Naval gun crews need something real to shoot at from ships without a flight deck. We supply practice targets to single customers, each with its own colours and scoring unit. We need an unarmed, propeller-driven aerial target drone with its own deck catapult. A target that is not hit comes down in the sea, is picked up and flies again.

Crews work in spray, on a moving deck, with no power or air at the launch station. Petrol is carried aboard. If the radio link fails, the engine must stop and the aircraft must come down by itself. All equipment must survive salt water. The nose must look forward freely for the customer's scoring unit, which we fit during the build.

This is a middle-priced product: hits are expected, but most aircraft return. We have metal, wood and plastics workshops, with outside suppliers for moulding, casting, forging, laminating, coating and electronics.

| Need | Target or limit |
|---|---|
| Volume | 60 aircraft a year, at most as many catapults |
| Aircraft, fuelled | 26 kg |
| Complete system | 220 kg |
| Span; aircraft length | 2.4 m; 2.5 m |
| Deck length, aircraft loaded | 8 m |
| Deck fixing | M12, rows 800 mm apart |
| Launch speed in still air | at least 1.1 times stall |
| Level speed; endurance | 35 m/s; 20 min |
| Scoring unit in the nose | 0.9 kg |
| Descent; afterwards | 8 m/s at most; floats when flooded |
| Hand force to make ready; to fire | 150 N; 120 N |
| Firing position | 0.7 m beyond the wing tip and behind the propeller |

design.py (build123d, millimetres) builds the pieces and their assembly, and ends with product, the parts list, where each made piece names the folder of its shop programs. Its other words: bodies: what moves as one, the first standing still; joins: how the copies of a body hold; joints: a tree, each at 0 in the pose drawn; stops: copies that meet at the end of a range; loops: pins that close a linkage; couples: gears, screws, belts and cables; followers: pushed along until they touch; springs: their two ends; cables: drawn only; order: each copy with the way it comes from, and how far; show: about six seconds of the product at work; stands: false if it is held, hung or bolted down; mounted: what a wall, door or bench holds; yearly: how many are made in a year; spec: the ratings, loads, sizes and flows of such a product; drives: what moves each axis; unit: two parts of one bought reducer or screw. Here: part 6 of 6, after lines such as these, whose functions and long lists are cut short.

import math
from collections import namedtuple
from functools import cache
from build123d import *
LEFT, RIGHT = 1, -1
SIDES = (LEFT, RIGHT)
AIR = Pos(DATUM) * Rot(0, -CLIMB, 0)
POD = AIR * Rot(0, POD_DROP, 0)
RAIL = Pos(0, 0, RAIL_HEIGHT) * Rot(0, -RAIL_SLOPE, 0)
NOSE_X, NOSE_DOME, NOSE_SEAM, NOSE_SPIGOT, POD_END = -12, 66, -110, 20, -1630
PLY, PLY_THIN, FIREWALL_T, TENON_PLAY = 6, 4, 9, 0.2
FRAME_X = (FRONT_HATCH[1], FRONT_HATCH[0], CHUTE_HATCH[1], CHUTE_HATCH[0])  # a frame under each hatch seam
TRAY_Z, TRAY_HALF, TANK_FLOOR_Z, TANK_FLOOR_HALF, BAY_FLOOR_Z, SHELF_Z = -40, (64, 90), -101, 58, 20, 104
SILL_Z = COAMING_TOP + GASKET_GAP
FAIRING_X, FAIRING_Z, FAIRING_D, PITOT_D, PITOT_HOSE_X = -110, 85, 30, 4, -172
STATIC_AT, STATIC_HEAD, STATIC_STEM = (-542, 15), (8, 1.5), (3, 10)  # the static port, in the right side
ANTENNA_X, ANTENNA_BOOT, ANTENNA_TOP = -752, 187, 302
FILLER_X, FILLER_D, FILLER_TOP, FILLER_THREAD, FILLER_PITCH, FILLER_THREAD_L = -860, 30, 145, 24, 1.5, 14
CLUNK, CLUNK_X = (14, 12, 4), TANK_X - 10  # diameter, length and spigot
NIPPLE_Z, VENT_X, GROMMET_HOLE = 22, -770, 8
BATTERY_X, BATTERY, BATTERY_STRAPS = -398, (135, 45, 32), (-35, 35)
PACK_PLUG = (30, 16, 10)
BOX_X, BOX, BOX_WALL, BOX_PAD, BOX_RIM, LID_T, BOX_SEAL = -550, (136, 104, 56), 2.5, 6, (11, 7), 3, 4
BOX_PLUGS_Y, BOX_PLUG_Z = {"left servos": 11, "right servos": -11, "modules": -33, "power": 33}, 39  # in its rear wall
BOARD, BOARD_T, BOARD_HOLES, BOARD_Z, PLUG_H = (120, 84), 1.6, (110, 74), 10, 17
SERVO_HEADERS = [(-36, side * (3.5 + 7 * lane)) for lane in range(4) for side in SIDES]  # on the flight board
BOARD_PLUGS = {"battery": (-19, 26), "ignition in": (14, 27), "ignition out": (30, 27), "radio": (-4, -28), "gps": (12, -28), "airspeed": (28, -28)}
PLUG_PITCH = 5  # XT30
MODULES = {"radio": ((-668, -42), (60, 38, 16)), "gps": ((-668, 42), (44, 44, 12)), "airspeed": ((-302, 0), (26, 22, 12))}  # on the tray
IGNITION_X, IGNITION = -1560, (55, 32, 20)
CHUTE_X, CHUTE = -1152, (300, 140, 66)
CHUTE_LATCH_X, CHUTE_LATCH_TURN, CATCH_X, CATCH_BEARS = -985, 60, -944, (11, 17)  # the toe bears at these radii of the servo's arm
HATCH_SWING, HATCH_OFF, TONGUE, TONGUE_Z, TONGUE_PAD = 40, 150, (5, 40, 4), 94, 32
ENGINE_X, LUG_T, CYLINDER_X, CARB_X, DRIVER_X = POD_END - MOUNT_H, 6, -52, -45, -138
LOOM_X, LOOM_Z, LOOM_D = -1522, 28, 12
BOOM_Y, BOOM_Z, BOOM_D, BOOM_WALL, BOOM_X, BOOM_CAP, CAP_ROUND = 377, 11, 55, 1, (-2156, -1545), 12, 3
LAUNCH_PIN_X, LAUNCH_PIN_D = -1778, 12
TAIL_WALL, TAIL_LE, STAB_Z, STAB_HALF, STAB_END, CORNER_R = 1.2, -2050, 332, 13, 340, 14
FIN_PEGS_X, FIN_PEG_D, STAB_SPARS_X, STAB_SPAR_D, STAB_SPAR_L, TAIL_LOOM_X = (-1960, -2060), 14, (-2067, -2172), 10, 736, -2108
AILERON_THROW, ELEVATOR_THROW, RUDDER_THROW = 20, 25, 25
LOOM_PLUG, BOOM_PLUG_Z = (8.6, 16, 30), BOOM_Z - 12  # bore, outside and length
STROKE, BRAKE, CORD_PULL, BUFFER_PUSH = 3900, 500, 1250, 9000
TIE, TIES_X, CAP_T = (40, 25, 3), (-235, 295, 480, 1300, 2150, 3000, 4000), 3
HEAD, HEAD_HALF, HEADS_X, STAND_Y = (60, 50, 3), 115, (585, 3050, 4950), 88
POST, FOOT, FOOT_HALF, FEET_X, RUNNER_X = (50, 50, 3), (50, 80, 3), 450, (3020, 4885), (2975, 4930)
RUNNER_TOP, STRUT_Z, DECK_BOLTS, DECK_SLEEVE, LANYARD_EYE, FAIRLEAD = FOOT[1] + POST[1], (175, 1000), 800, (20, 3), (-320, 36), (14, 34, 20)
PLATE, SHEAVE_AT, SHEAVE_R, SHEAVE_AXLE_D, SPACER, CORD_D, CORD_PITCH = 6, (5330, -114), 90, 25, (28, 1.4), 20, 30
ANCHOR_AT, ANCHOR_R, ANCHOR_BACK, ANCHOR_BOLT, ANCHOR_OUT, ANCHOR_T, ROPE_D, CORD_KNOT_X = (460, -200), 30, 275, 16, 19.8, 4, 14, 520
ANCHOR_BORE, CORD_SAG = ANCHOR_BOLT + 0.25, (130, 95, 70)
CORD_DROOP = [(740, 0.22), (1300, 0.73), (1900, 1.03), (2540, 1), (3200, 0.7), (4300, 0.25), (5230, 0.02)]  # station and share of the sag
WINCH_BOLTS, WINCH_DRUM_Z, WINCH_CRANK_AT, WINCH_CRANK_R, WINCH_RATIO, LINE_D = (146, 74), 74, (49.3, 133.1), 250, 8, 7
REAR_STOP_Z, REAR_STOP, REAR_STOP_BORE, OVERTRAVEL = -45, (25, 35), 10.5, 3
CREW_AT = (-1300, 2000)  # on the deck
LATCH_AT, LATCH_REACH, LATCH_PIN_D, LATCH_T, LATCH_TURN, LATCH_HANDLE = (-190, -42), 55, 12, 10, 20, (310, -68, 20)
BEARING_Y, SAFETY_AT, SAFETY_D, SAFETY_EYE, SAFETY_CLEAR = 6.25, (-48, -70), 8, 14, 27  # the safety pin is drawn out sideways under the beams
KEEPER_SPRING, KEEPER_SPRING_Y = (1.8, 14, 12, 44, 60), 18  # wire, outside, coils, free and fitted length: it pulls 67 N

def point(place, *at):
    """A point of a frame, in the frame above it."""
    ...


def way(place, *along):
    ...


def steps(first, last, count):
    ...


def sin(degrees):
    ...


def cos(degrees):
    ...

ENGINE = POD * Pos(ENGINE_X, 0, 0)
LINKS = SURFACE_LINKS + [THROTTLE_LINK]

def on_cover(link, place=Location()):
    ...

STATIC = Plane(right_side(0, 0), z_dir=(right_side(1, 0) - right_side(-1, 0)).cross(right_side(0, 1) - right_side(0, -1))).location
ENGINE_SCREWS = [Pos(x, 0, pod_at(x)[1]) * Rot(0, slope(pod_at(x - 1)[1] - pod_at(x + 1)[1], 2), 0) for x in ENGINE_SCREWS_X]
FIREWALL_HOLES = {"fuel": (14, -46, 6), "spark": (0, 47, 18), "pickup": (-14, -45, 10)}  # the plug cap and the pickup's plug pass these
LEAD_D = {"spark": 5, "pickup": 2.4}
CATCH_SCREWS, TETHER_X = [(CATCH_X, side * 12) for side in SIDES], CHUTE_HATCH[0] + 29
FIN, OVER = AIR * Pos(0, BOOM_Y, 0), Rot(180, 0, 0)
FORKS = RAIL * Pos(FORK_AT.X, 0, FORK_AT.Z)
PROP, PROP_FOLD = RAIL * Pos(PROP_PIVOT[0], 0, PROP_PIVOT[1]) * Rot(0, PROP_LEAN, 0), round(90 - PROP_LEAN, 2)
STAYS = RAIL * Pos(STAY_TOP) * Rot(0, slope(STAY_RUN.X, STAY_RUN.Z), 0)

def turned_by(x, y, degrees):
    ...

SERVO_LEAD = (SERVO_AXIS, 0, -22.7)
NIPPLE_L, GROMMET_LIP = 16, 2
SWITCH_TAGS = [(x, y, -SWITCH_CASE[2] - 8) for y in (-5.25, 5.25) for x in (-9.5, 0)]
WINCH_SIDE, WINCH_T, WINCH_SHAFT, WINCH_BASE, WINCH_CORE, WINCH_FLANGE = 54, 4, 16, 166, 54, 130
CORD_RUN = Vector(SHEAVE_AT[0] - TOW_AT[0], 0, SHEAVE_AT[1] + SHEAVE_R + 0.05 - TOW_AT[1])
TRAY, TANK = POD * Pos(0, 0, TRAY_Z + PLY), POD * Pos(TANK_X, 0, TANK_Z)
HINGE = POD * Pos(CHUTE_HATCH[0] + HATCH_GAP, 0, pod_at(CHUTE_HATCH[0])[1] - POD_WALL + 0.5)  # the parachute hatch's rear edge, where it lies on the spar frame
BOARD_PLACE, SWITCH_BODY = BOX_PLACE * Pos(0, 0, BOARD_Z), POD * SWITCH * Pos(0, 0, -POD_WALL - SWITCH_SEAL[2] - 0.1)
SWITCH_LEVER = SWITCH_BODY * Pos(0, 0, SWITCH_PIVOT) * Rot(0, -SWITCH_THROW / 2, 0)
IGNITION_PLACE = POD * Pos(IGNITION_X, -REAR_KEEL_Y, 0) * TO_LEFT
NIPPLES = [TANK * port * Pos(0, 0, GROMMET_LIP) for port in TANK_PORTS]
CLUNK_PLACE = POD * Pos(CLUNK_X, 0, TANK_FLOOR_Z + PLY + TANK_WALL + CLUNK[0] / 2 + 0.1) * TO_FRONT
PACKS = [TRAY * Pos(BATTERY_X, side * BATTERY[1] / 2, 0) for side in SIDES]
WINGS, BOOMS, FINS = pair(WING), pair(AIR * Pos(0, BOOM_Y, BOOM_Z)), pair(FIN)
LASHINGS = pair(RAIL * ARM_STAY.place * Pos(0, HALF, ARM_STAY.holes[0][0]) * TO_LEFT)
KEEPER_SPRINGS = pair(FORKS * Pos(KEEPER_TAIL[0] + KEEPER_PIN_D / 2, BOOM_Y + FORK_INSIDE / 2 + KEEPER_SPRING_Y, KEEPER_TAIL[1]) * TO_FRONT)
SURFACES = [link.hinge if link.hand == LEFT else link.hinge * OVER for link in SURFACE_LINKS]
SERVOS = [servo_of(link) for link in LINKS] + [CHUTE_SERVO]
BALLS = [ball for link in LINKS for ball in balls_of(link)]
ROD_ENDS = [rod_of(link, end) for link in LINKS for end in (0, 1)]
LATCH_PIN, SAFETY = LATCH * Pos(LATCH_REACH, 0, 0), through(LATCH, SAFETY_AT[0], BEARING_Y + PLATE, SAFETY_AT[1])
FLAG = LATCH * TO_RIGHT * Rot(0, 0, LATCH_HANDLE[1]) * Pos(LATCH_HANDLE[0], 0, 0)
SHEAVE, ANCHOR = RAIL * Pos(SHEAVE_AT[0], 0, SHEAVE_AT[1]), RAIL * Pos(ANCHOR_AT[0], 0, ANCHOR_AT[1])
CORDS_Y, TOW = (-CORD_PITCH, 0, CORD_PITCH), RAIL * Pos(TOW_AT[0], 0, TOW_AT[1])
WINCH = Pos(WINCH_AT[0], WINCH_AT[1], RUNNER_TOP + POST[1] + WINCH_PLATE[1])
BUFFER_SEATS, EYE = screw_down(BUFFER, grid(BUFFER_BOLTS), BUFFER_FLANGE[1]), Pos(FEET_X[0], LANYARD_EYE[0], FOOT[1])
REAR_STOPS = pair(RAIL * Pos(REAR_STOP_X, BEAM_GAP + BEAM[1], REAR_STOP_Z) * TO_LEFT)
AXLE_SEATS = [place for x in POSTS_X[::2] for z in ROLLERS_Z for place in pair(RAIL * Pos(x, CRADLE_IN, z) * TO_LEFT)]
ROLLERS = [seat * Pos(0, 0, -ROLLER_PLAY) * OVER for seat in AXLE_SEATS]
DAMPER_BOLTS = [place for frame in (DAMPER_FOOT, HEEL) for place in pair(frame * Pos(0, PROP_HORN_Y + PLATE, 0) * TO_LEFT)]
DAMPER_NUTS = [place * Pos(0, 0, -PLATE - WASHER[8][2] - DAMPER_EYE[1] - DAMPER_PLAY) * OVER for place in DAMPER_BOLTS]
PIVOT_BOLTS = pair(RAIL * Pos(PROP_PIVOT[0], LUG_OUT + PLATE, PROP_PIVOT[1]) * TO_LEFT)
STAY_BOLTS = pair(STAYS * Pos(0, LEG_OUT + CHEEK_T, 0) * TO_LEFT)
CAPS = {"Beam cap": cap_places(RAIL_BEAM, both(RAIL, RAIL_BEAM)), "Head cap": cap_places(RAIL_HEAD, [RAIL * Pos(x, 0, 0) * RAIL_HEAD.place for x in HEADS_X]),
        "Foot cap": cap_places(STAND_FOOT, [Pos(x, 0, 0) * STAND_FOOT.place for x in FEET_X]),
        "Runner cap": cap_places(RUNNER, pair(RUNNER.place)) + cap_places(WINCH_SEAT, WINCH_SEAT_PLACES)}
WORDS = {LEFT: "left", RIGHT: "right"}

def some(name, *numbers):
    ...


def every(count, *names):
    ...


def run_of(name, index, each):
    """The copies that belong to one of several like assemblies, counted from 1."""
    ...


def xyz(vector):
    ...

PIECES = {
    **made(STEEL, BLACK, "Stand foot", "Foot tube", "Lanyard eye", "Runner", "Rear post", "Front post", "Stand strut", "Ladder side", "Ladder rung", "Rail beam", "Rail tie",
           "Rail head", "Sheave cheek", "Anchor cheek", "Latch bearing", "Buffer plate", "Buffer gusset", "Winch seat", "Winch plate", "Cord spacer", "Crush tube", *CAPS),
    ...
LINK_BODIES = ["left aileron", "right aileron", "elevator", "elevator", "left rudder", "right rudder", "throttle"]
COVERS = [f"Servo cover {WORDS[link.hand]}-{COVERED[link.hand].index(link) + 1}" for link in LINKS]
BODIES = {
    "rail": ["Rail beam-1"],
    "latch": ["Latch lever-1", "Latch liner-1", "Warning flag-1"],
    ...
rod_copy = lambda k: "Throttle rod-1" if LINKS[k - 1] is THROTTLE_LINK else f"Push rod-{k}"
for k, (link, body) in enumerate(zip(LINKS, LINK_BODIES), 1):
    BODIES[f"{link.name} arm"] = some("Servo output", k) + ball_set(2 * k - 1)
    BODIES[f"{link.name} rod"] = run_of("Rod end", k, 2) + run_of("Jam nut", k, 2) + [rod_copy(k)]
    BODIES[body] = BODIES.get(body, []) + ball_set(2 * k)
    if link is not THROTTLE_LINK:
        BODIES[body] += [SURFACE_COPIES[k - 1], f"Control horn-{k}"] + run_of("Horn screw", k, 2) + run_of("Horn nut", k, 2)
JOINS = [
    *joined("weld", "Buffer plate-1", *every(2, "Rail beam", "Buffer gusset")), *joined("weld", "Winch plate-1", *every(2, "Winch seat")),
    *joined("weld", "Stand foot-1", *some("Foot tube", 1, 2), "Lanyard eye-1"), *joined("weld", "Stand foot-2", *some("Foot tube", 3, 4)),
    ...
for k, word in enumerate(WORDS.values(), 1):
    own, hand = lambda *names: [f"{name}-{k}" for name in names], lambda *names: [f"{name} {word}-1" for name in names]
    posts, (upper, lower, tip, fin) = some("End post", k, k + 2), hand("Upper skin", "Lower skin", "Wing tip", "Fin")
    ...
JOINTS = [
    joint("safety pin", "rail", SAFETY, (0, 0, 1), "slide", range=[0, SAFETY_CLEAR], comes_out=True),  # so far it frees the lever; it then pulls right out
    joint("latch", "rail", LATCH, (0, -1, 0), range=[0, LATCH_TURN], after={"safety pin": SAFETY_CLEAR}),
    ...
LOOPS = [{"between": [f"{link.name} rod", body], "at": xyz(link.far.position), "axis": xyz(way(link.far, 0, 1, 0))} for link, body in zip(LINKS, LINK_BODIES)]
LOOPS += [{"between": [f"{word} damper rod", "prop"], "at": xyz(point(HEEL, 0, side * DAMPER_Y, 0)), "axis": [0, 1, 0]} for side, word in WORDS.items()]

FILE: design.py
STOPS = [{"joint": name, "at": at, "between": pair_of_copies} for name, at, *pair_of_copies in [
    ("safety pin", 0, "Safety pin-1", "Latch bearing-1"), ("latch", 0, "Latch lever-1", "Rail tie-1"), ("latch", LATCH_TURN, "Latch lever-1", "Rail tie-1"),
    ("launch", -OVERTRAVEL, "End post-1", "Rear stop-1"), ("launch", STROKE + BRAKE, "Striker plate-1", "Buffer rod-1"),
    ("buffer", 0, "Buffer rod-1", "Buffer cylinder-1"), ("buffer", BRAKE, "Buffer rod-1", "Buffer cylinder-1"),
    ("fold", 0, "Foot bar-1", "Stop block-1"), ("fold", PROP_FOLD, "Prop leg-1", "Side pad-1"),
    ("release", 0, "Launch pin-1", "Launch fork-1"), ("left keeper", 0, "Keeper-1", "Keeper pin-1"), ("right keeper", 0, "Keeper-2", "Keeper pin-2")]]
SPRINGS = [{"copy": f"Elastic cord-{k}", "from": ["cradle", xyz(point(TOW, 0, y, 0))], "to": ["rail", xyz(point(TOW, CORD_RUN.X, y, CORD_RUN.Z))]} for k, y in enumerate(CORDS_Y, 1)]
SPRINGS += [{"copy": f"Keeper spring-{k}", "from": [f"{word} keeper", xyz(place.position)], "to": ["cradle", xyz(point(place, 0, 0, KEEPER_SPRING[4]))]}
            for k, (word, place) in enumerate(zip(WORDS.values(), KEEPER_SPRINGS), 1)]
SERVO_RATING = {"rated": 0.7, "peak": 2.0, "speed": 375}
DRIVES = [{"joint": body, "by": some("Servo case", k) + some("Servo output", k), **SERVO_RATING} for k, body in enumerate(LINK_BODIES + ["parachute latch"], 1)]
DRIVES += [{"joint": "propeller", "by": ["Engine-1", "Crankshaft-1"], "rated": 4.5, "peak": 4.9, "speed": 7100 * 6}]


# ---------------------------------------------------------------- order of assembly
DECK = Location()
FRONT, REAR, PORT, STARBOARD, ABOVE, BELOW = (1, 0, 0), (-1, 0, 0), (0, 1, 0), (0, -1, 0), (0, 0, 1), (0, 0, -1)


def put(copies, frame=None, side=ABOVE, travel=60):
    """A step: the copies come from that side of a frame."""
    step = {"put": [copies] if isinstance(copies, str) else copies}
    return {**step, "from": xyz(way(frame, *side)), "travel": travel} if frame else step


def thread_in(copy, frame, *moves):
    return {"put": [copy], "path": [xyz(way(frame, *move)) for move in moves]}


def group(name, *sequence):
    return {"group": name, "steps": list(sequence)}


def sub(name, frame, side, travel, *sequence):
    """A sub-assembly, built aside and then fitted."""
    return [group(name, *sequence), put(f"@{name}", frame, side, travel)]


def driven(copies, places, travel):
    """Screws, nuts and washers, each along its own axis."""
    return [put(copy, place, ABOVE, travel) for copy, place in zip(copies, places)]


def sides(k):
    """For the left or the right half: its copies by number and by hand, and the directions outward and inward."""
    word, sign = ("left", 1) if k == 1 else ("right", -1)
    return (lambda name: f"{name}-{k}"), (lambda name: f"{name} {word}-1"), (0, sign, 0), (0, -sign, 0)


def side_frame(k):
    own, _, out, _ = sides(k)
    return group(f"side frame {k}", put(own("Lower chord")), put(own("End post"), RAIL, REAR), put(f"End post-{k + 2}", RAIL, FRONT), put(own("Middle post"), RAIL),
                 put([own("Rear diagonal"), own("Front diagonal")], RAIL, out), put(own("Top chord"), RAIL),
                 put([own("Nose knee"), own("Stay foot"), own("Brace foot"), own("Pivot doubler")], RAIL, out), put([own("Pivot lug"), f"Pivot lug-{k + 2}"], RAIL))


def arm(k):
    own, hand, out, inward = sides(k)
    return [put(hand("Arm post"), RAIL), put([hand("Arm stay"), hand("Arm brace")], RAIL, out, 150), put(own("Arm gusset"), RAIL, REAR), put(own("Fork bridge"), RAIL),
            put(some("Launch fork", k, k + 2), RAIL), put([own("Keeper pin"), own("Spring anchor")], RAIL, out, 25), put(own("Keeper screw"), RAIL, inward, 25),
            put(own("Keeper bush"), RAIL, out, 25), *sub(f"keeper {k}", RAIL, out, 25, put(own("Keeper")), put(f"Keeper pin-{k + 2}", RAIL, out, 25)),
            *[put(copy, RAIL, out, 25) for copy in (f"M5 washer-{k + 6}", f"M5 lock nut-{k + 6}", own("Keeper spring"), f"M8 washer-{k + 6}", own("Guide screw"))],
            put(f"M8 lock nut-{k + 8}", RAIL, inward, 25), *[put(own(name), LASHINGS[k - 1]) for name in ("Lashing sleeve", "Lashing bolt")],
            put(f"M6 lock nut-{k + 8}", LASHINGS[k - 1], BELOW, 14)]


def bearing(name, number, place, side):
    return put([f"{name} {ring} ring-{number}" for ring in ("inner", "outer")], place, side, 20)


def roller(k):
    place = ROLLERS[k - 1]
    return sub(f"roller {k}", place, ABOVE, 60, put(f"Roller-{k}"), bearing("Roller", 2 * k - 1, place, BELOW), bearing("Roller", 2 * k, place, ABOVE),
               put(f"Roller shim-{k}", place, BELOW, 10))


def cord_sheave(k):
    return sub(f"sheave {k}", RAIL, PORT, 40, put(f"Cord sheave-{k}"), bearing("Sheave", 2 * k, RAIL, STARBOARD), put(f"Sheave spacer-{2 * k - 1}", RAIL, PORT, 30),
               bearing("Sheave", 2 * k - 1, RAIL, PORT))


def damper(k):
    """It is bolted to its horn before the prop goes on."""
    own, _, out, inward = sides(k)
    return [put(f"Damper bolt-{k + 2}", RAIL, out, 40), put(f"M8 washer-{k + 4}", RAIL, inward, 30), put([own("Damper tube"), own("Damper rod")], RAIL, inward, 30),
            put(f"M8 lock nut-{k + 6}", RAIL, inward, 20)]


def leg(k):
    own, _, out, inward = sides(k)
    return group(f"leg {k}", put(own("Prop leg")), put(own("Prop cheek"), PROP, inward), put(f"Prop cheek-{k + 2}", PROP, out), put([own("Rest pin"), own("Steady strip")], PROP, out))


def servo_unit(k):
    """The servo goes into its cover, and the cover into its host."""
    link, screws = LINKS[k - 1], run_of("Ear screw", k, 4)
    return sub(f"servo {k}", on_cover(link), ABOVE, 45, put(COVERS[k - 1]), put(some("Servo case", k) + some("Servo output", k), on_cover(link), BELOW, 60),
               put(screws, SERVOS[k - 1], ABOVE, 10)) + [put(run_of("Cover screw", k, 4), on_cover(link), ABOVE, 15)]


def rod_end(k):
    return put(some("Rod end", k) + some("Rod end ball", k), ROD_ENDS[k - 1], ABOVE, 12)


def ball_bolts(k):
    return [step for n in (2 * k - 1, 2 * k) for step in (put(f"Ball bolt-{n}", BALLS[n - 1], STARBOARD, 18), put(f"Ball nut-{n}", BALLS[n - 1], PORT, 9))]


def linkage(k):
    link, ends = LINKS[k - 1], (2 * k - 1, 2 * k)
    rod = [put(rod_copy(k))] + [step for n in ends for step in (put(f"Jam nut-{n}", ROD_ENDS[n - 1], ABOVE, 14), rod_end(n))]
    return [put(f"Control horn-{k}", link.hinge), put(run_of("Horn screw", k, 2), link.hinge, ABOVE, 30), put(run_of("Horn nut", k, 2), link.hinge, BELOW, 12),
            *servo_unit(k), *sub(f"rod {k}", link.frame, ABOVE, 30, *rod), *ball_bolts(k)]


def wing(k):
    own, hand, out, inward = sides(k)
    bolts = (k, k + 2)
    return group(f"wing {k}", put(own("Rear spar")), *sub(f"housing {k}", AIR, out, 500, put(own("Boom socket")), put(own("Boom nose"), AIR, FRONT)),
                 put(own("Main spar"), AIR, inward, 300), put(own("Inner boom rib"), AIR, inward, 230), put(some("Flotation block", k, k + 4), AIR, BELOW, 80),
                 *sub(f"skid {k}", AIR, inward, 80, put(own("Skid rib")), put(own("Launch skid"), AIR, inward), put(some("M5 bolt", *bolts), AIR, inward),
                      put(some("M5 washer", *bolts), AIR, out), put(some("M5 lock nut", *bolts), AIR, out)),
                 *sub(f"root {k}", AIR, inward, 40, put(own("Root rib")), put(own("M6 blind nut"), AIR, out), put(own("Loom plug"), AIR, inward)),
                 put(own("Outer boom rib"), AIR, out, 400), put(f"Flotation block-{k + 2}", AIR, BELOW, 80),
                 put(own("Bay rib"), AIR, out, 230), put(own("Servo rib"), AIR, out, 40), put(own("Tip spar"), AIR, out, 220),
                 put(own("Aileron rib"), AIR, out, 120), put(own("Outer rib"), AIR, out, 40),
                 put(hand("Lower skin"), AIR, BELOW, 120), put(hand("Nose tape"), AIR, ABOVE, 60), put(hand("Wing tip"), WINGS[k - 1]),
                 *sub(f"aileron {k}", WINGS[k - 1], ABOVE, 60, put(hand("Aileron spar")), put(own("Aileron"), SURFACES[k - 1], REAR, 30), put(own("Aileron pin"), SURFACES[k - 1], PORT, 400)),
                 *sub(f"top skin {k}", WINGS[k - 1], ABOVE, 100, put(hand("Upper skin")), put(hand("Servo box"), WINGS[k - 1], BELOW, 80)),
                 put(hand("Wing foil"), AIR, BELOW), put(hand("Tip foil"), WINGS[k - 1], out), *linkage(k))


def over_lever(copy, sign):
    """Along the switch's bush, then along its leaning lever."""
    return {"put": [copy], "path": [xyz(way(SWITCH_BODY, 0, 0, 11 * sign)), xyz(way(SWITCH_LEVER, 0, 0, 40 * sign))]}


def fin_unit(k):
    own, hand, out, _ = sides(k)
    return sub(f"fin {k}", AIR, out, 60, put(hand("Fin")), put(own("Rudder"), AIR, REAR, 100), put(own("Rudder pin"), AIR, BELOW, 300),
               *sub(f"boom {k}", AIR, BELOW, 40, put(own("Boom")), put(own("Boom cap"), AIR, REAR), put(own("Boom bulkhead"), AIR, FRONT),
                    put(f"Loom plug-{k + 2}", AIR, FRONT)), *linkage(k + 4))


LAUNCHER_ORDER = [
    put(every(2, "Stand foot")), put(every(4, "Foot tube") + every(2, "Runner") + ["Lanyard eye-1"], DECK, ABOVE, 100), put(every(2, "Rear post", "Front post", "Winch seat"), DECK),
    put("Winch plate-1", DECK), put("Stand strut-1", DECK, PORT), put("Stand strut-2", DECK, STARBOARD),
    *sub("rail", RAIL, ABOVE, 100, put("Rail beam-1"), put(every(len(TIES_X), "Rail tie") + ["Sheave cheek-1"], RAIL, STARBOARD),
         put("Rail beam-2", RAIL, STARBOARD), put(["Sheave cheek-2"] + every(2, "Anchor cheek"), RAIL, BELOW, 100), put(every(len(HEADS_X), "Rail head"), RAIL, BELOW),
         *[thread_in(copy, RAIL, (60, 0, 0), (0, 0, 150)) for copy in every(2, "Latch bearing")], put("Buffer plate-1", RAIL), put(every(2, "Buffer gusset"), RAIL, FRONT),
         put("Crush tube-1", RAIL, PORT), put("Crush tube-2", RAIL, STARBOARD)),
    *sub("ladder", DECK, PORT, 300, put("Ladder side-1"), put(every(4, "Ladder rung"), DECK, STARBOARD), put("Ladder side-2", DECK, STARBOARD)),
    *[step for name, places in CAPS.items() for step in driven(every(len(places), name), places, 20)],
    put("Fairlead-1", DECK, STARBOARD), put(every(1, "Winch frame", "Winch drum", "Winch crank"), DECK, PORT, 300),
    *[thread_in(copy, DECK, (0, 0, 20), (60 if k > 2 else -60, 0, 0)) for k in range(1, 5) for copy in (f"M10 washer-{k + 8}", f"Winch bolt-{k}")],
    *sub("sheaves", RAIL, BELOW, 200, put("Cord spacer-2"), *cord_sheave(1), put("Sheave spacer-2", RAIL, PORT), *cord_sheave(2), put("Sheave spacer-4", RAIL, PORT),
         *cord_sheave(3), put("Cord spacer-1", RAIL, PORT)), put("Rope sheave-1", RAIL, BELOW, 200),
    put(["Sheave axle-1", "Anchor bolt-1"], RAIL, STARBOARD, 260), put(["M20 washer-1", "M12 washer-1"], RAIL, PORT), put(["M20 lock nut-1", "M12 lock nut-1"], RAIL, PORT),
    put(every(1, "Buffer cylinder", "Buffer rod"), RAIL, REAR, 700), put(every(4, "Buffer bolt"), RAIL, REAR), put(some("M10 lock nut", 11, 12, 13, 14), RAIL, FRONT, 30),
    side_frame(1), side_frame(2),
    *sub("cradle", RAIL, REAR, 1150, put("@side frame 1"), put("Tow beam-1", RAIL, STARBOARD), put("@side frame 2", RAIL, STARBOARD), put("Nose beam-1", RAIL, FRONT),
         put(every(2, "Nose strut"), RAIL), put("Striker plate-1", RAIL, FRONT), put("Arm shelf-1", RAIL, REAR),
         put(every(2, "Latch lug", "Tow lug"), RAIL, BELOW, 100), put(every(2, "Stop block", "Damper lug"), RAIL, ABOVE, 90), *arm(1), *arm(2),
         put(every(2, "Side pad"), RAIL), put("Nose pad-1", RAIL),
         *[step for k in range(1, 9) for step in roller(k)], *[put(f"Roller axle-{k}", seat, BELOW, 96) for k, seat in enumerate(AXLE_SEATS, 1)],
         *driven(every(8, "M10 washer"), AXLE_SEATS, 30), *driven(every(8, "M10 lock nut"), AXLE_SEATS, 30)),
    *driven(every(2, "Rear stop"), REAR_STOPS, 60), *driven(every(2, "Stop bolt"), REAR_STOPS, 110), *driven(some("M10 lock nut", 9, 10), [stop * OVER for stop in REAR_STOPS], 30),
    group("latch", put("Latch lever-1"), put("Latch liner-1", RAIL, PORT, 20)), thread_in("@latch", RAIL, (50, 0, 0), (0, 0, -150)), thread_in("Latch pivot-1", RAIL, (0, 45, 0), (0, 0, -150)),
    thread_in("Safety pin-1", RAIL, (0, 40, 0), (-150, 0, 0)),
    put("M10 washer-13", RAIL, STARBOARD, 25), put("M10 lock nut-15", RAIL, STARBOARD, 25),
    group("latch roller", put(every(1, "Latch race", "Latch roller")), put("Latch bush-1", RAIL, PORT, 20), put("Latch bush-2", RAIL, STARBOARD, 20)),
    thread_in("@latch roller", RAIL, (-3, 0, -30), (60, 0, -120)), put("Latch pin-1", RAIL, PORT, 65), put("M12 lock nut-2", RAIL, STARBOARD, 25), put("Warning flag-1", FLAG, FRONT),
    leg(1), leg(2), *sub("prop", PROP, ABOVE, 80, put("@leg 1"), put("Prop tie-1", PROP, STARBOARD), put("@leg 2", PROP, STARBOARD),
                         put(every(2, "Prop horn"), PROP, BELOW), *damper(1), *damper(2)),
    put(some("M8 washer", 3, 4), RAIL, BELOW, 25), *driven(every(2, "Damper bolt"), DAMPER_BOLTS, 70), *driven(some("M8 lock nut", 5, 6), DAMPER_NUTS, 20),
    group("stays", put("Foot bar-1"), put(every(2, "Prop stay"), STAYS), put(every(2, "Stay eye"), STAYS, PORT), put(every(2, "Stay shoe") + ["Stay tie-1"], STAYS, FRONT)),
    thread_in("@stays", RAIL, (0, 0, 30), (-30, 0, 130)),
    thread_in("Tow bush-1", RAIL, (250, 0, 0)), {"put": every(3, "Elastic cord"), "in_place": "threaded"},  # their eyes go on the bush before its bolts go in
    *[thread_in(f"Tow bolt-{k}", RAIL, (0, hand * 26, 0), (250, 0, 0)) for k, hand in enumerate((LEFT, RIGHT), 1)],
    *driven(every(2, "Prop pivot", "Stay bolt"), PIVOT_BOLTS + STAY_BOLTS, 75), *driven(every(2, "M8 washer"), [bolt * OVER for bolt in PIVOT_BOLTS], 25),
    *driven(every(4, "M8 lock nut"), [bolt * OVER for bolt in PIVOT_BOLTS + STAY_BOLTS], 25),
]
POD_ORDER = [
    put("Spar frame-1"), put(every(2, "Front keel") + ["Tank floor-1"], POD, FRONT), put(some("Tank chock", 1, 2), POD, ABOVE, 220),
    put("Bay floor-1", POD, FRONT, 460), put("Tank frame-1", POD, FRONT, 220), put(every(2, "Rear keel"), POD, REAR), put("Firewall-1", POD, REAR),
    *sub("tank", POD, FRONT, 260, put("Tank-1"), thread_in("Clunk-1", POD, (FILLER_X - CLUNK_X + 5, 0, 20), (0, 0, 120)), *driven(every(2, "Tank grommet"), NIPPLES, 20),
         *driven(every(2, "Nipple"), NIPPLES, 24)), put(some("Tank chock", 3, 4), POD), {"put": every(2, "Tank strap"), "in_place": "tied"},
    *sub("filler", POD, ABOVE, 60, put("Filler hose-1"), put("Hose clip-1", POD, BELOW), put("Hose clip-2", POD)),
    *sub("shelf", POD, FRONT, 30, put("Filler shelf-1"), put("Antenna socket-1", POD), put("M12 panel nut-1", POD, BELOW)), put("Filler neck-1", POD, ABOVE, 90),
    put("Tray frame-1", POD, FRONT), put("Equipment tray-1", POD, FRONT), put("Nose frame-1", POD, FRONT), put("Seam stringer-1", POD, PORT), put("Seam stringer-2", POD, STARBOARD),
    put("Trim weight-1", POD, FRONT), put(some("M5 bolt", 5, 6), POD, FRONT), put(some("M5 washer", 5, 6), POD, REAR, 20), put(some("M5 lock nut", 5, 6), POD, REAR, 20),
    put("Flight battery-1", POD, ABOVE, 150), put("Ignition battery-1", POD, ABOVE, 150), {"put": every(2, "Battery strap"), "in_place": "tied"},
    put(every(1, "Isolator pad", "Radio", "Satellite receiver", "Airspeed sensor") + every(2, "Pack plug"), POD),
    *sub("electronics", POD, ABOVE, 150, put("Electronics box-1"), put("Flight board-1", POD), put(run_of("Box screw", 1, 4), POD),
         put(some("Loom plug", 5, 6, 7) + ["Power plug-1"], POD, REAR, 20), put("Box gasket-1", POD), put("Electronics lid-1", POD), put(some("Box screw", *range(5, 13)), POD),
         put("Box vent-1", POD)),
    put(some("Servo case", 8) + some("Servo output", 8), POD), put(run_of("Ear screw", 8, 4), POD), put("Ignition unit-1", POD, PORT, 30),
    *servo_unit(7), put("Throttle rod-1", POD, REAR, 250), put("Jam nut-13", ROD_ENDS[12], ABOVE, 14), rod_end(13),
    put("Jam nut-14", ROD_ENDS[13], ABOVE, 14), rod_end(14), put("Parachute coaming-1", POD, ABOVE, 100), put("Parachute gasket-1", POD, ABOVE, 100),
    put(every(1, "Spark grommet", "Pickup grommet"), POD, REAR, 20),
    put(every(8, "Mount plate") + every(4, "Mount rubber"), POD, REAR), put(every(1, "Engine", "Crankshaft", "Throttle lever"), POD, REAR),
    put(some("M6 washer", 1, 2, 3, 4), POD, FRONT, 15), put(some("M6 lock nut", 1, 2, 3, 4), POD, FRONT, 15),
    *[thread_in(f"{name}-{k}", POD, (-12.5, 0, 0), (0, 80 if k > 6 else -80, 0)) for name in ("M6 washer", "M6 lock nut") for k in range(5, 9)],
    put("Silencer-1", POD, STARBOARD), put(some("Engine screw", 5, 6), POD, STARBOARD),
    *ball_bolts(7),
    *sub("coaming", POD, ABOVE, 100, put("Front coaming-1"), put(every(2, "M4 blind nut"), POD, BELOW), put("Front gasket-1", POD)),
    *sub("belly", POD, BELOW, 200, put("Pod belly-1"), put("Vent grommet-1", POD, BELOW), group("switch", put(every(1, "Switch body", "Switch lever")), over_lever("Switch seal-1", 1)),
         over_lever("@switch", -1), over_lever("Switch seal-2", 1), over_lever("M12 panel nut-2", 1)),
    put(every(1, "Main joiner", "Rear joiner") + ["Wing spacer-1"], POD, PORT, 700), put("Wing spacer-2", POD, STARBOARD),
    put("Nose cap-1", POD, ABOVE, 100), *sub("deck", POD, ABOVE, 200, put("Pod deck-1"), put("Engine rim-1", POD, BELOW, 100)),
    put("Engine hatch-1", POD), *driven(some("Hatch fitting screw", 3, 4), [POD * place for place in ENGINE_SCREWS], 20),
    *sub("pitot", POD, ABOVE, 60, put("Pitot fairing-1"), put("Pitot tube-1", POD, FRONT)),
    put("Pod foil left-1", POD, PORT), put("Pod foil right-1", POD, STARBOARD), put("Static port-1", POD * STATIC, ABOVE, 20),
    put(every(1, "Antenna boot", "Antenna whip"), POD), put("Cap seal-1", POD), put("Filler cap-1", POD),
    *sub("front hatch", POD, ABOVE, 100, put("Front sill-1"), put(every(2, "Hatch spacer"), POD, BELOW), put(every(1, "Front well", "Rear well"), POD), put("Front hatch-1", POD)),
    put(every(2, "Hatch screw"), POD, ABOVE, 100),
]
TAIL_ORDER = [
    put("Stabiliser left-1"), put(every(2, "Stab spar"), AIR, STARBOARD, 400), put("Stabiliser right-1", AIR, STARBOARD, 400),
    *sub("elevator", SURFACES[2], REAR, 30, put("Elevator half-1"), put("Elevator dowel-1", AIR, STARBOARD), put("Elevator half-2", AIR, STARBOARD)),
    put("Elevator pin-1", AIR, PORT, 700), *linkage(3), *linkage(4), *fin_unit(1), *fin_unit(2),
]
ORDER = LAUNCHER_ORDER + [
    group("aircraft", *POD_ORDER, wing(1), put("@wing 1", AIR, PORT, 400), wing(2), put("@wing 2", AIR, STARBOARD, 400),
          *[thread_in(copy, POD, (0, -side * 100, 0), (0, 0, 200)) for k, side in enumerate(SIDES, 1) for copy in (f"M6 washer-{8 + k}", f"Wing bolt-{k}")],
          *sub("tail", AIR, REAR, 300, *TAIL_ORDER),
          put("Propeller-1", POD, REAR), put("Propeller washer-1", POD, REAR), put(every(4, "Engine screw"), POD, REAR), put("Parachute-1", POD, ABOVE, 150),
          group("parachute hatch", put("Parachute hatch-1"), put("Hatch tongue-1", POD, BELOW), put("Parachute sill-1", POD, BELOW), put("Hatch catch-1", POD, BELOW),
                put(some("Hatch fitting screw", 1, 2), POD, BELOW)),
          {**put("@parachute hatch", POD, ABOVE, HATCH_OFF), "turn": {"at": xyz(HINGE.position), "axis": xyz(way(HINGE, 0, -1, 0)), "angle": HATCH_SWING},
           "aside": {"Servo output-8": xyz(way(POD, 0, 14, 0))}}),  # the latch is open
    # In the shop the skids are hooked on the raised prop, and the pins go in through the forks.
    # At sea the pins stay in: the aircraft is pushed back over the keepers with the prop down, and the prop is then swung up into the hooks.
    thread_in("@aircraft", AIR, (-12, 0, 0), (0, 0, 400)),
    put("Launch pin-1", AIR, PORT, 130), put("Launch pin-2", AIR, STARBOARD, 130), put(every(4, "E-clip"), AIR, ABOVE, 45),
]


# ---------------------------------------------------------------- cables, hoses and cords
def at(frame, *spots, body="aircraft"):
    return [(body, point(frame, *spot)) for spot in spots]


def cable(d, finish, *runs):
    stops = [stop for run in runs for stop in run]
    ahead = lambda k: (stops[min(k + 1, len(stops) - 1)][1] - stops[k][1], stops[k][1] - stops[max(k - 1, 0)][1])
    heading = lambda k: sum((leg / leg.length ** 2 for leg in ahead(k) if leg.length), Vector()).normalized()
    return {"d": d, "finish": finish, "through": [[body, xyz(spot), xyz(heading(k))] for k, (body, spot) in enumerate(stops)]}


def plug(spot, port, lane):
    """From the top of a plug on the flight board, up under the lid, and out through a sealed plug of the box."""
    dy, dz = turned_by(2.3, 0, 45 + 90 * lane)
    (x, y), level, wall = spot, BOX_PLUG_Z - BOARD_Z + dz, -BOX[0] / 2
    through_wall = [(wall + out, BOX_PLUGS_Y[port] + dy, level) for out in (PLY + 2, 0, -LOOM_PLUG[2])]
    return at(BOARD_PLACE, (x, y, BOARD_T + 1), (x, y, BOARD_T + PLUG_H), (x - 11, y + 0.2 * (BOX_PLUGS_Y[port] - y), level + 2), *through_wall)


def trunk(y, z):
    """Over the tank and through the spar frame."""
    side = math.copysign(1, y)
    return at(POD, (FRAME_X[1], y + 14 * side, z), (FILLER_X, y + 14 * side, z), (-1120, y + 14 * side, z), (FRAME_X[3], y, z))


def servo_lead(k):
    """Header k to its servo: 1 to 6 are the surfaces, 7 the throttle, 8 the parachute latch."""
    side, lane = (LEFT if k % 2 else RIGHT), (k - 1) // 2
    start, end = plug(SERVO_HEADERS[k - 1], f"{WORDS[side]} servos", lane), at(SERVOS[k - 1], SERVO_LEAD)
    run = trunk(side * (22 + 3 * lane), 4)
    if k == 8:
        return start + run[:2] + at(POD, (-935, -40, 4), (-950, 10, 4), (-965, 30, 4), (-982, 26, 3.3)) + end
    if k == 7:
        return start + run + at(POD, (-1385, 34, 20), (-1420, 42, 58), (-1448, 58, 62), (-1463, 70, 55), (-1462, 71, 46)) + end
    dx, dz = turned_by(2.5, 0, 120 * lane)
    air = lambda *spots: at(AIR, *[(x, side * y, z) for x, y, z in spots])
    loom = lambda *spans: air(*[(LOOM_X + dx, y, LOOM_Z + dz) for y in spans])
    slack = [(-1440, -2), (-1462, -20), (-1440, -38), (-1398, -42), (-1378, -60), (-1398, -78), (-1470, -72), (-1506, -42)]  # 230 mm, so that the root's plug is mated outside
    run += at(POD, *[(x, side * (22 + 3 * lane), z) for x, z in slack]) + loom(56, 100, 145, 190, 340, 352)
    if lane == 0:
        return start + run + loom(412, 570) + air((-1540, 680, 18), (-1558, 726, 15), (-1571, 729, 19)) + end
    slack = [(-1519, -14, 22), (-1510, -13, 9), (-1494, -13, 3), (-1400, -14, 6), (-1360, -12, 10), (-1348, 0, 10), (-1360, 12, 8), (-1400, 12, 3), (-1480, 3, -1)]
    run += air(*[(x, BOOM_Y + y, z + 3.2 * (lane - 1.5)) for x, y, z in slack])  # 340 mm in the housing, so that the boom's plug is mated outside
    run += air(*[(BOOM_X[1] + x, BOOM_Y - 4.5 + 3 * lane, BOOM_PLUG_Z) for x in (LOOM_PLUG[2], -PLY)], (LAUNCH_PIN_X, BOOM_Y - 3 + 2 * lane, 24), (-2020, BOOM_Y - 3 + 2 * lane, 13),
               (FIN_PEGS_X[1] + 9, BOOM_Y - 4.5 + 3 * lane, 14), (FIN_PEGS_X[1], BOOM_Y - 4.5 + 3 * lane, 24), (FIN_PEGS_X[1], BOOM_Y - 4.5 + 3 * lane, 48))
    if lane == 2:
        return start + run + air((-2062, BOOM_Y - 3, 90), (-2070, BOOM_Y - 4, 134), (-2082, BOOM_Y - 2, 143)) + end
    return start + run + air((-2056, BOOM_Y - 6, 120), (-2085, BOOM_Y - 1, 180), (TAIL_LOOM_X, BOOM_Y, 250), (TAIL_LOOM_X, BOOM_Y, 322), (TAIL_LOOM_X, BOOM_Y - 10, STAB_Z),
                             (TAIL_LOOM_X, STAB_END - 6, STAB_Z), (-2095, 270, STAB_Z - 5), (-2087, 250, STAB_Z - 5), (-2089, 243, STAB_Z - 2)) + end


def supply(k, name):
    """Pack k to the board, through its own plug under the front hatch; its plus goes by way of one pole of the master switch."""
    y, lane, (x, across), front = SIDES[k - 1] * BATTERY[1] / 2, 54 + 7 * k, BOARD_PLUGS[name], BATTERY[0] / 2
    level, half = BATTERY[2] + PACK_PLUG[2] / 2, PACK_PLUG[0] / 2
    pack = lambda dy: at(PACKS[k - 1], *[(x, dy, z) for x, z in ((front, 18), (front + 9, 28), (front - 2, level + 1), (half, level), (-half, level))])
    beside = lambda z: at(TRAY, (-446, (y + lane) / 2 - 8, level + 3), (-482, lane, z + 6), (-620, lane, z))
    tag = lambda n: at(SWITCH_BODY, Vector(SWITCH_TAGS[n]) + Vector(3, 0, -22), Vector(SWITCH_TAGS[n]) - Vector(0, 0, 8), SWITCH_TAGS[n])
    return [cable(2.4, "red plastic", pack(PLUG_PITCH / 2), beside(24), at(TRAY, (FRAME_X[1], lane, 28)), tag(2 * k - 2)),
            cable(2.4, "red plastic", plug((x, across), "power", 2 * k - 2), at(TRAY, (FRAME_X[1], lane - 8, 36)), tag(2 * k - 1)),
            cable(2.4, "black plastic", plug((x + PLUG_PITCH, across), "power", 2 * k - 1), at(TRAY, (-664 - 3 * k, 48, 42), (-652, lane, 36)), beside(32)[::-1],
                  pack(-PLUG_PITCH / 2)[::-1])]


def module_lead(name, lane, *spots):
    return cable(2.4, "grey plastic", plug(BOARD_PLUGS[name], "modules", lane), at(TRAY, *spots))


def round_sheave(frame, radius, y, angles):
    return at(frame, *[(radius * cos(angle), y, radius * sin(angle)) for angle in angles], body="rail")


def cord_back(y, sag):
    """An elastic cord's run under the rail, from its sheave to the knot."""
    knot_z, sheave_z = ANCHOR_AT[1] + ANCHOR_R, SHEAVE_AT[1] - SHEAVE_R
    line = lambda x: knot_z + (sheave_z - knot_z) * (x - CORD_KNOT_X) / (SHEAVE_AT[0] - CORD_KNOT_X)
    return at(RAIL, *[(x, y, line(x) - sag * share) for x, share in CORD_DROOP[::-1]], body="rail")


def firewall(name, *spots):
    y, z, _ = FIREWALL_HOLES[name]
    return at(POD, (POD_END + FIREWALL_T + 8, y, z), (POD_END + FIREWALL_T, y, z), (POD_END - 3, y, z)) + at(ENGINE, *spots)


KNOT, SPLICE = at(RAIL, (CORD_KNOT_X, 0, ANCHOR_AT[1] + ANCHOR_R), body="rail"), at(DECK, (1300, 5, 150), body="rail")
# Flight rail: pack 1, 6.6 V, 30 A, fused at 20 A; through pole 1 of the master switch to the flight board's servo bus.
#   Seven servos (2.6 A each at stall, 18 A in all, about 6 A in flight) hang on headers 1 to 7, each on its own three-core lead behind its own
#   2 A resettable fuse, which trips at the 4 A of leads and plugs; their potentiometers and drivers are inside them.
# Latch rail and safe rail: each from both packs, through diodes. The first, 2.6 A, feeds the parachute servo (header 8, fused likewise);
#   the second, 1 A, the watchdog and the 5 V regulator.
# 5 V rail: 1 A; radio, satellite receiver and airspeed sensor, each on its own lead. 3.3 V: processor, gyros, barometer.
#   These three leads share one 5 V pole and one ground pole of the box's module plug; their signals take six more, and the ignition's lead two of its own.
# Ignition rail: pack 2, 6.6 V, 0.8 A, fused at 7.5 A, with pack 1 standing by behind a diode; through pole 2, the board's cut-off transistor and its
#   2 A resettable fuse to the ignition unit, which has the spark lead and the pickup lead.
# Stop: the master switch opens both packs. In flight the watchdog, a second processor with its own regulator, stops the engine and a second later
#   frees the parachute: on command, if the flight rail fails, or if the main processor's heartbeat ends.
CABLES = [
    *[cable(3, "orange plastic", servo_lead(k)) for k in range(1, 9)],
    *supply(1, "battery"), *supply(2, "ignition in"), module_lead("radio", 2, (-672, -38, 36), (-680, -42, MODULES["radio"][1][2])),
    module_lead("gps", 3, (-676, -22, 40), (-686, -4, 22), (-682, 10, 9), (-680, 20, 7)),
    module_lead("airspeed", 1, (-666, -48, 46), (-654, -64, 42), (-620, -64, 32), (-480, -60, 26), (-345, -54, 20), (-308, -34, 9), (-302, -11, 6)),
    cable(2.4, "red plastic", plug(BOARD_PLUGS["ignition out"], "modules", 0), trunk(-35, 4), at(POD, (-1480, -40, 6), (-1515, -50, 6)), at(IGNITION_PLACE, (IGNITION[0] / 2, -6, 10))),
    cable(LEAD_D["spark"], "black rubber", at(IGNITION_PLACE, (-IGNITION[0] / 2, -8, 12)), at(POD, (-1596, -40, 20), (-1599, -14, 42)),
          firewall("spark", (-2, 0, 70), (-4, 0, 125), (-22, 0, 143), (CYLINDER_X + 8, 0, 143))),
    cable(LEAD_D["pickup"], "grey plastic", at(IGNITION_PLACE, (-IGNITION[0] / 2, 8, 12)), at(POD, (-1598, -38, -18), (-1603, -20, -42)),
          firewall("pickup", (-40, -12, -40), (-95, -8, -34), (-112, -6, -17))),
    cable(3, "black plastic", at(TRAY, (-698, -42, 8), (-704, -40, 20)), at(POD, (FRAME_X[1], -30, 10), (-745, -4, 55), (ANTENNA_X, 0, 80), (ANTENNA_X, 0, SHELF_Z - 10))),
    cable(4, "clear", at(POD, (FAIRING_X - 35, 0, FAIRING_Z + 6), (-160, 0, 91), (PITOT_HOSE_X, 0, 82), (-190, 0, 45), (-245, 0, 5), (FRAME_X[0], 0, 0), (-296, 0, -8), (-302, 0, -22))),
    cable(4, "clear", at(POD * STATIC, (0, 0, 1 - STATIC_STEM[1]), (0, 0, -20)), at(TRAY, (-505, -84, 42), (-400, -68, 34), (-330, -44, 28), (-314, -16, 26), (-309, -5, 12))),
    cable(5, "yellow plastic", at(NIPPLES[0], (0, 0, -NIPPLE_L)), at(POD, (-900, 0, -83)), at(CLUNK_PLACE, (0, 0, CLUNK[2]))),  # pick-up hose
    cable(5, "yellow plastic", at(NIPPLES[0], (0, 0, NIPPLE_L)),
          at(POD, (-784, -8, -94), (-800, -10, -112), (FRAME_X[2], 0, -121), (-1090, 0, -114), (-1200, 8, -92), (FRAME_X[3], 14, -62), (-1540, 14, -48)),
          firewall("fuel", (-12, 22, -50), (-18, 40, -50), (CARB_X + 17, 48, -44))),
    cable(5, "yellow plastic", at(NIPPLES[1], (0, 0, NIPPLE_L)), at(POD, (-792, 2, -26), (-792, 12, 10), (-800, 18, 70), (-784, 20, 90), (VENT_X, 18, 68), (VENT_X, 4, -30),
                                                                   (VENT_X, 0, -100), (VENT_X, 0, -132))),  # the vent loops above the fuel, so that it cannot siphon
    cable(5, "white plastic", at(POD, (-1240, 0, BAY_FLOOR_Z + PLY), (-1260, 0, 8), (-1305, 0, -6), (-1324, 0, -20), (-1310, 0, -35), (-1280, 4, -20), (-1232, 6, 8),
                                 (-1222, 6, BAY_FLOOR_Z + PLY))),  # parachute bridle, round the main joiner
    cable(3, "white plastic", at(POD, (TETHER_X, 0, SILL_Z + PLY + 2), (TETHER_X, 0, SILL_Z), body="parachute hatch"),
          at(POD, (TETHER_X + 1, 4, 54), (-1330, 40, 42), (-1320, 24, 32), (CHUTE_X - CHUTE[0] / 2, 0, 52))),  # the hatch's tether, to the pilot chute
    *[cable(CORD_D, "#8a7355 plastic", round_sheave(SHEAVE, SHEAVE_R, y, steps(90, -90, 4)), cord_back(y, sag), KNOT) for y, sag in zip(CORDS_Y, CORD_SAG)],
    cable(ROPE_D, "#9a8468 plastic", KNOT, round_sheave(ANCHOR, ANCHOR_R, 0, steps(90, 228, 3)), at(DECK, (580, 0, 425), (755, 0, 280), (930, 0, 195), body="rail"), SPLICE),

    cable(LINE_D, "#9a8468 plastic", SPLICE, at(DECK, (2200, 15, 160), (FEET_X[0], 30, 205), body="rail"),
          at(WINCH, (0, -7, WINCH_DRUM_Z - (WINCH_CORE + LINE_D) / 2), body="rail")),  # the winch takes in 4.7 m of this line
    # Lanyard and safety pin are pulled from behind the propeller's plane and beyond the wing tips
    cable(4, "#b0a83c plastic", at(FLAG, (-30, 0, -6), (-30, 0, 8), (-28, -6, 30), body="latch"), at(DECK, (-40, -70, 90), (-20, -150, 4), (1400, -250, 4), (2600, -280, 12), body="rail"),
          at(EYE, *[(x, y, LANYARD_EYE[1]) for x, y in ((-70, 22), (-17, 13.5), (-7, 11), (-3.5, 0), (-7, -11), (-17, -13.5), (-70, -34))], body="rail"),
          at(DECK, (2600, -480, 12), (1400, -950, 4), (CREW_AT[0], -CREW_AT[1], 4), body="rail")),
    cable(4, "#e8141e plastic", at(SAFETY, (0, 0, 30), (0, 0, 50), body="safety pin"), at(DECK, (-260, 300, 430), (-750, 1120, 220), (*CREW_AT, 4), body="rail")),
]

SHOW = [
    {"move": {"left aileron": AILERON_THROW, "right aileron": AILERON_THROW, "elevator": -30, "left rudder": RUDDER_THROW, "right rudder": -RUDDER_THROW}, "seconds": 0.7},
    {"move": {"left aileron": -AILERON_THROW, "right aileron": -AILERON_THROW, "elevator": 12, "left rudder": -RUDDER_THROW, "right rudder": RUDDER_THROW, "throttle": -35},
     "seconds": 0.8},
    {"move": {"left aileron": 0, "right aileron": 0, "elevator": 0, "left rudder": 0, "right rudder": 0, "throttle": 35, "propeller": 720}, "seconds": 0.8},
    {"move": {"safety pin": SAFETY_CLEAR, "propeller": 1080}, "seconds": 0.3},
    {"move": {"latch": LATCH_TURN, "propeller": 1440}, "seconds": 0.4},
    {"move": {"launch": STROKE + BRAKE, "propeller": 3600}, "seconds": 1.4},
    {"move": {"fold": PROP_FOLD, "propeller": 4320}, "seconds": 0.4},
    {"move": {"release": 1200, "propeller": 5760}, "seconds": 0.9},
    {"move": {"throttle": -35, "parachute latch": CHUTE_LATCH_TURN}, "seconds": 0.4},
    {"move": {"parachute hatch.turn": HATCH_SWING}, "seconds": 0.3},
    {"move": {"parachute hatch.slide": HATCH_OFF}, "seconds": 0.2},
]

product = {
    "name": "Catapult-launched aerial target",
    "yearly": 60,  # of the aircraft; fewer launchers are built
    "pieces": PIECES,
    "bodies": BODIES,
    "joins": JOINS,
    "joints": JOINTS,
    "loops": LOOPS,
    "stops": STOPS,
    "couples": [{"follows": "winch drum", "drive": "winch crank", "ratio": -1 / WINCH_RATIO, "between": ["Winch drum-1", "Winch crank-1"], "unit": True}],
    "followers": [{"joint": "stays", "between": ["Stay shoe-1", "Top chord-1"], "toward": -1}, {"joint": "buffer", "between": ["Buffer rod-1", "Striker plate-1"], "toward": -1},
                  *[{"joint": f"{word} keeper", "between": [f"Keeper-{k}", f"Launch pin-{k}"], "toward": -1} for k, word in enumerate(WORDS.values(), 1)]],
    "springs": SPRINGS,
    "drives": DRIVES,
    "cables": CABLES,
    "order": ORDER,
    "show": SHOW,
    "stands": False,
    "mounted": every(2, "Stand foot"),  # bolted to the deck
    "spec": {
        "grams": 190000,
        "volts": 6.6,
        "flows": [{"of": "petrol", "bar": 0.1, "in": xyz(point(POD, FILLER_X, 0, SHELF_Z)), "out": xyz(point(NIPPLES[0], 0, 0, NIPPLE_L - 2)), "bore": 2}],
        "loads": [{"on": "Tow bush-1", "newtons": 3 * CORD_PULL, "way": xyz(way(RAIL, 1, 0, 0))},
                  {"on": "Buffer cylinder-1", "newtons": BUFFER_PUSH, "way": xyz(way(RAIL, 1, 0, 0))},
                  {"on": "Fork bridge-1", "newtons": 1050, "way": xyz(way(RAIL, -1, 0, 0)), "at": xyz(point(FORKS, 0, BOOM_Y, 0))}],  # half the aircraft at 9.3 g
    },
}
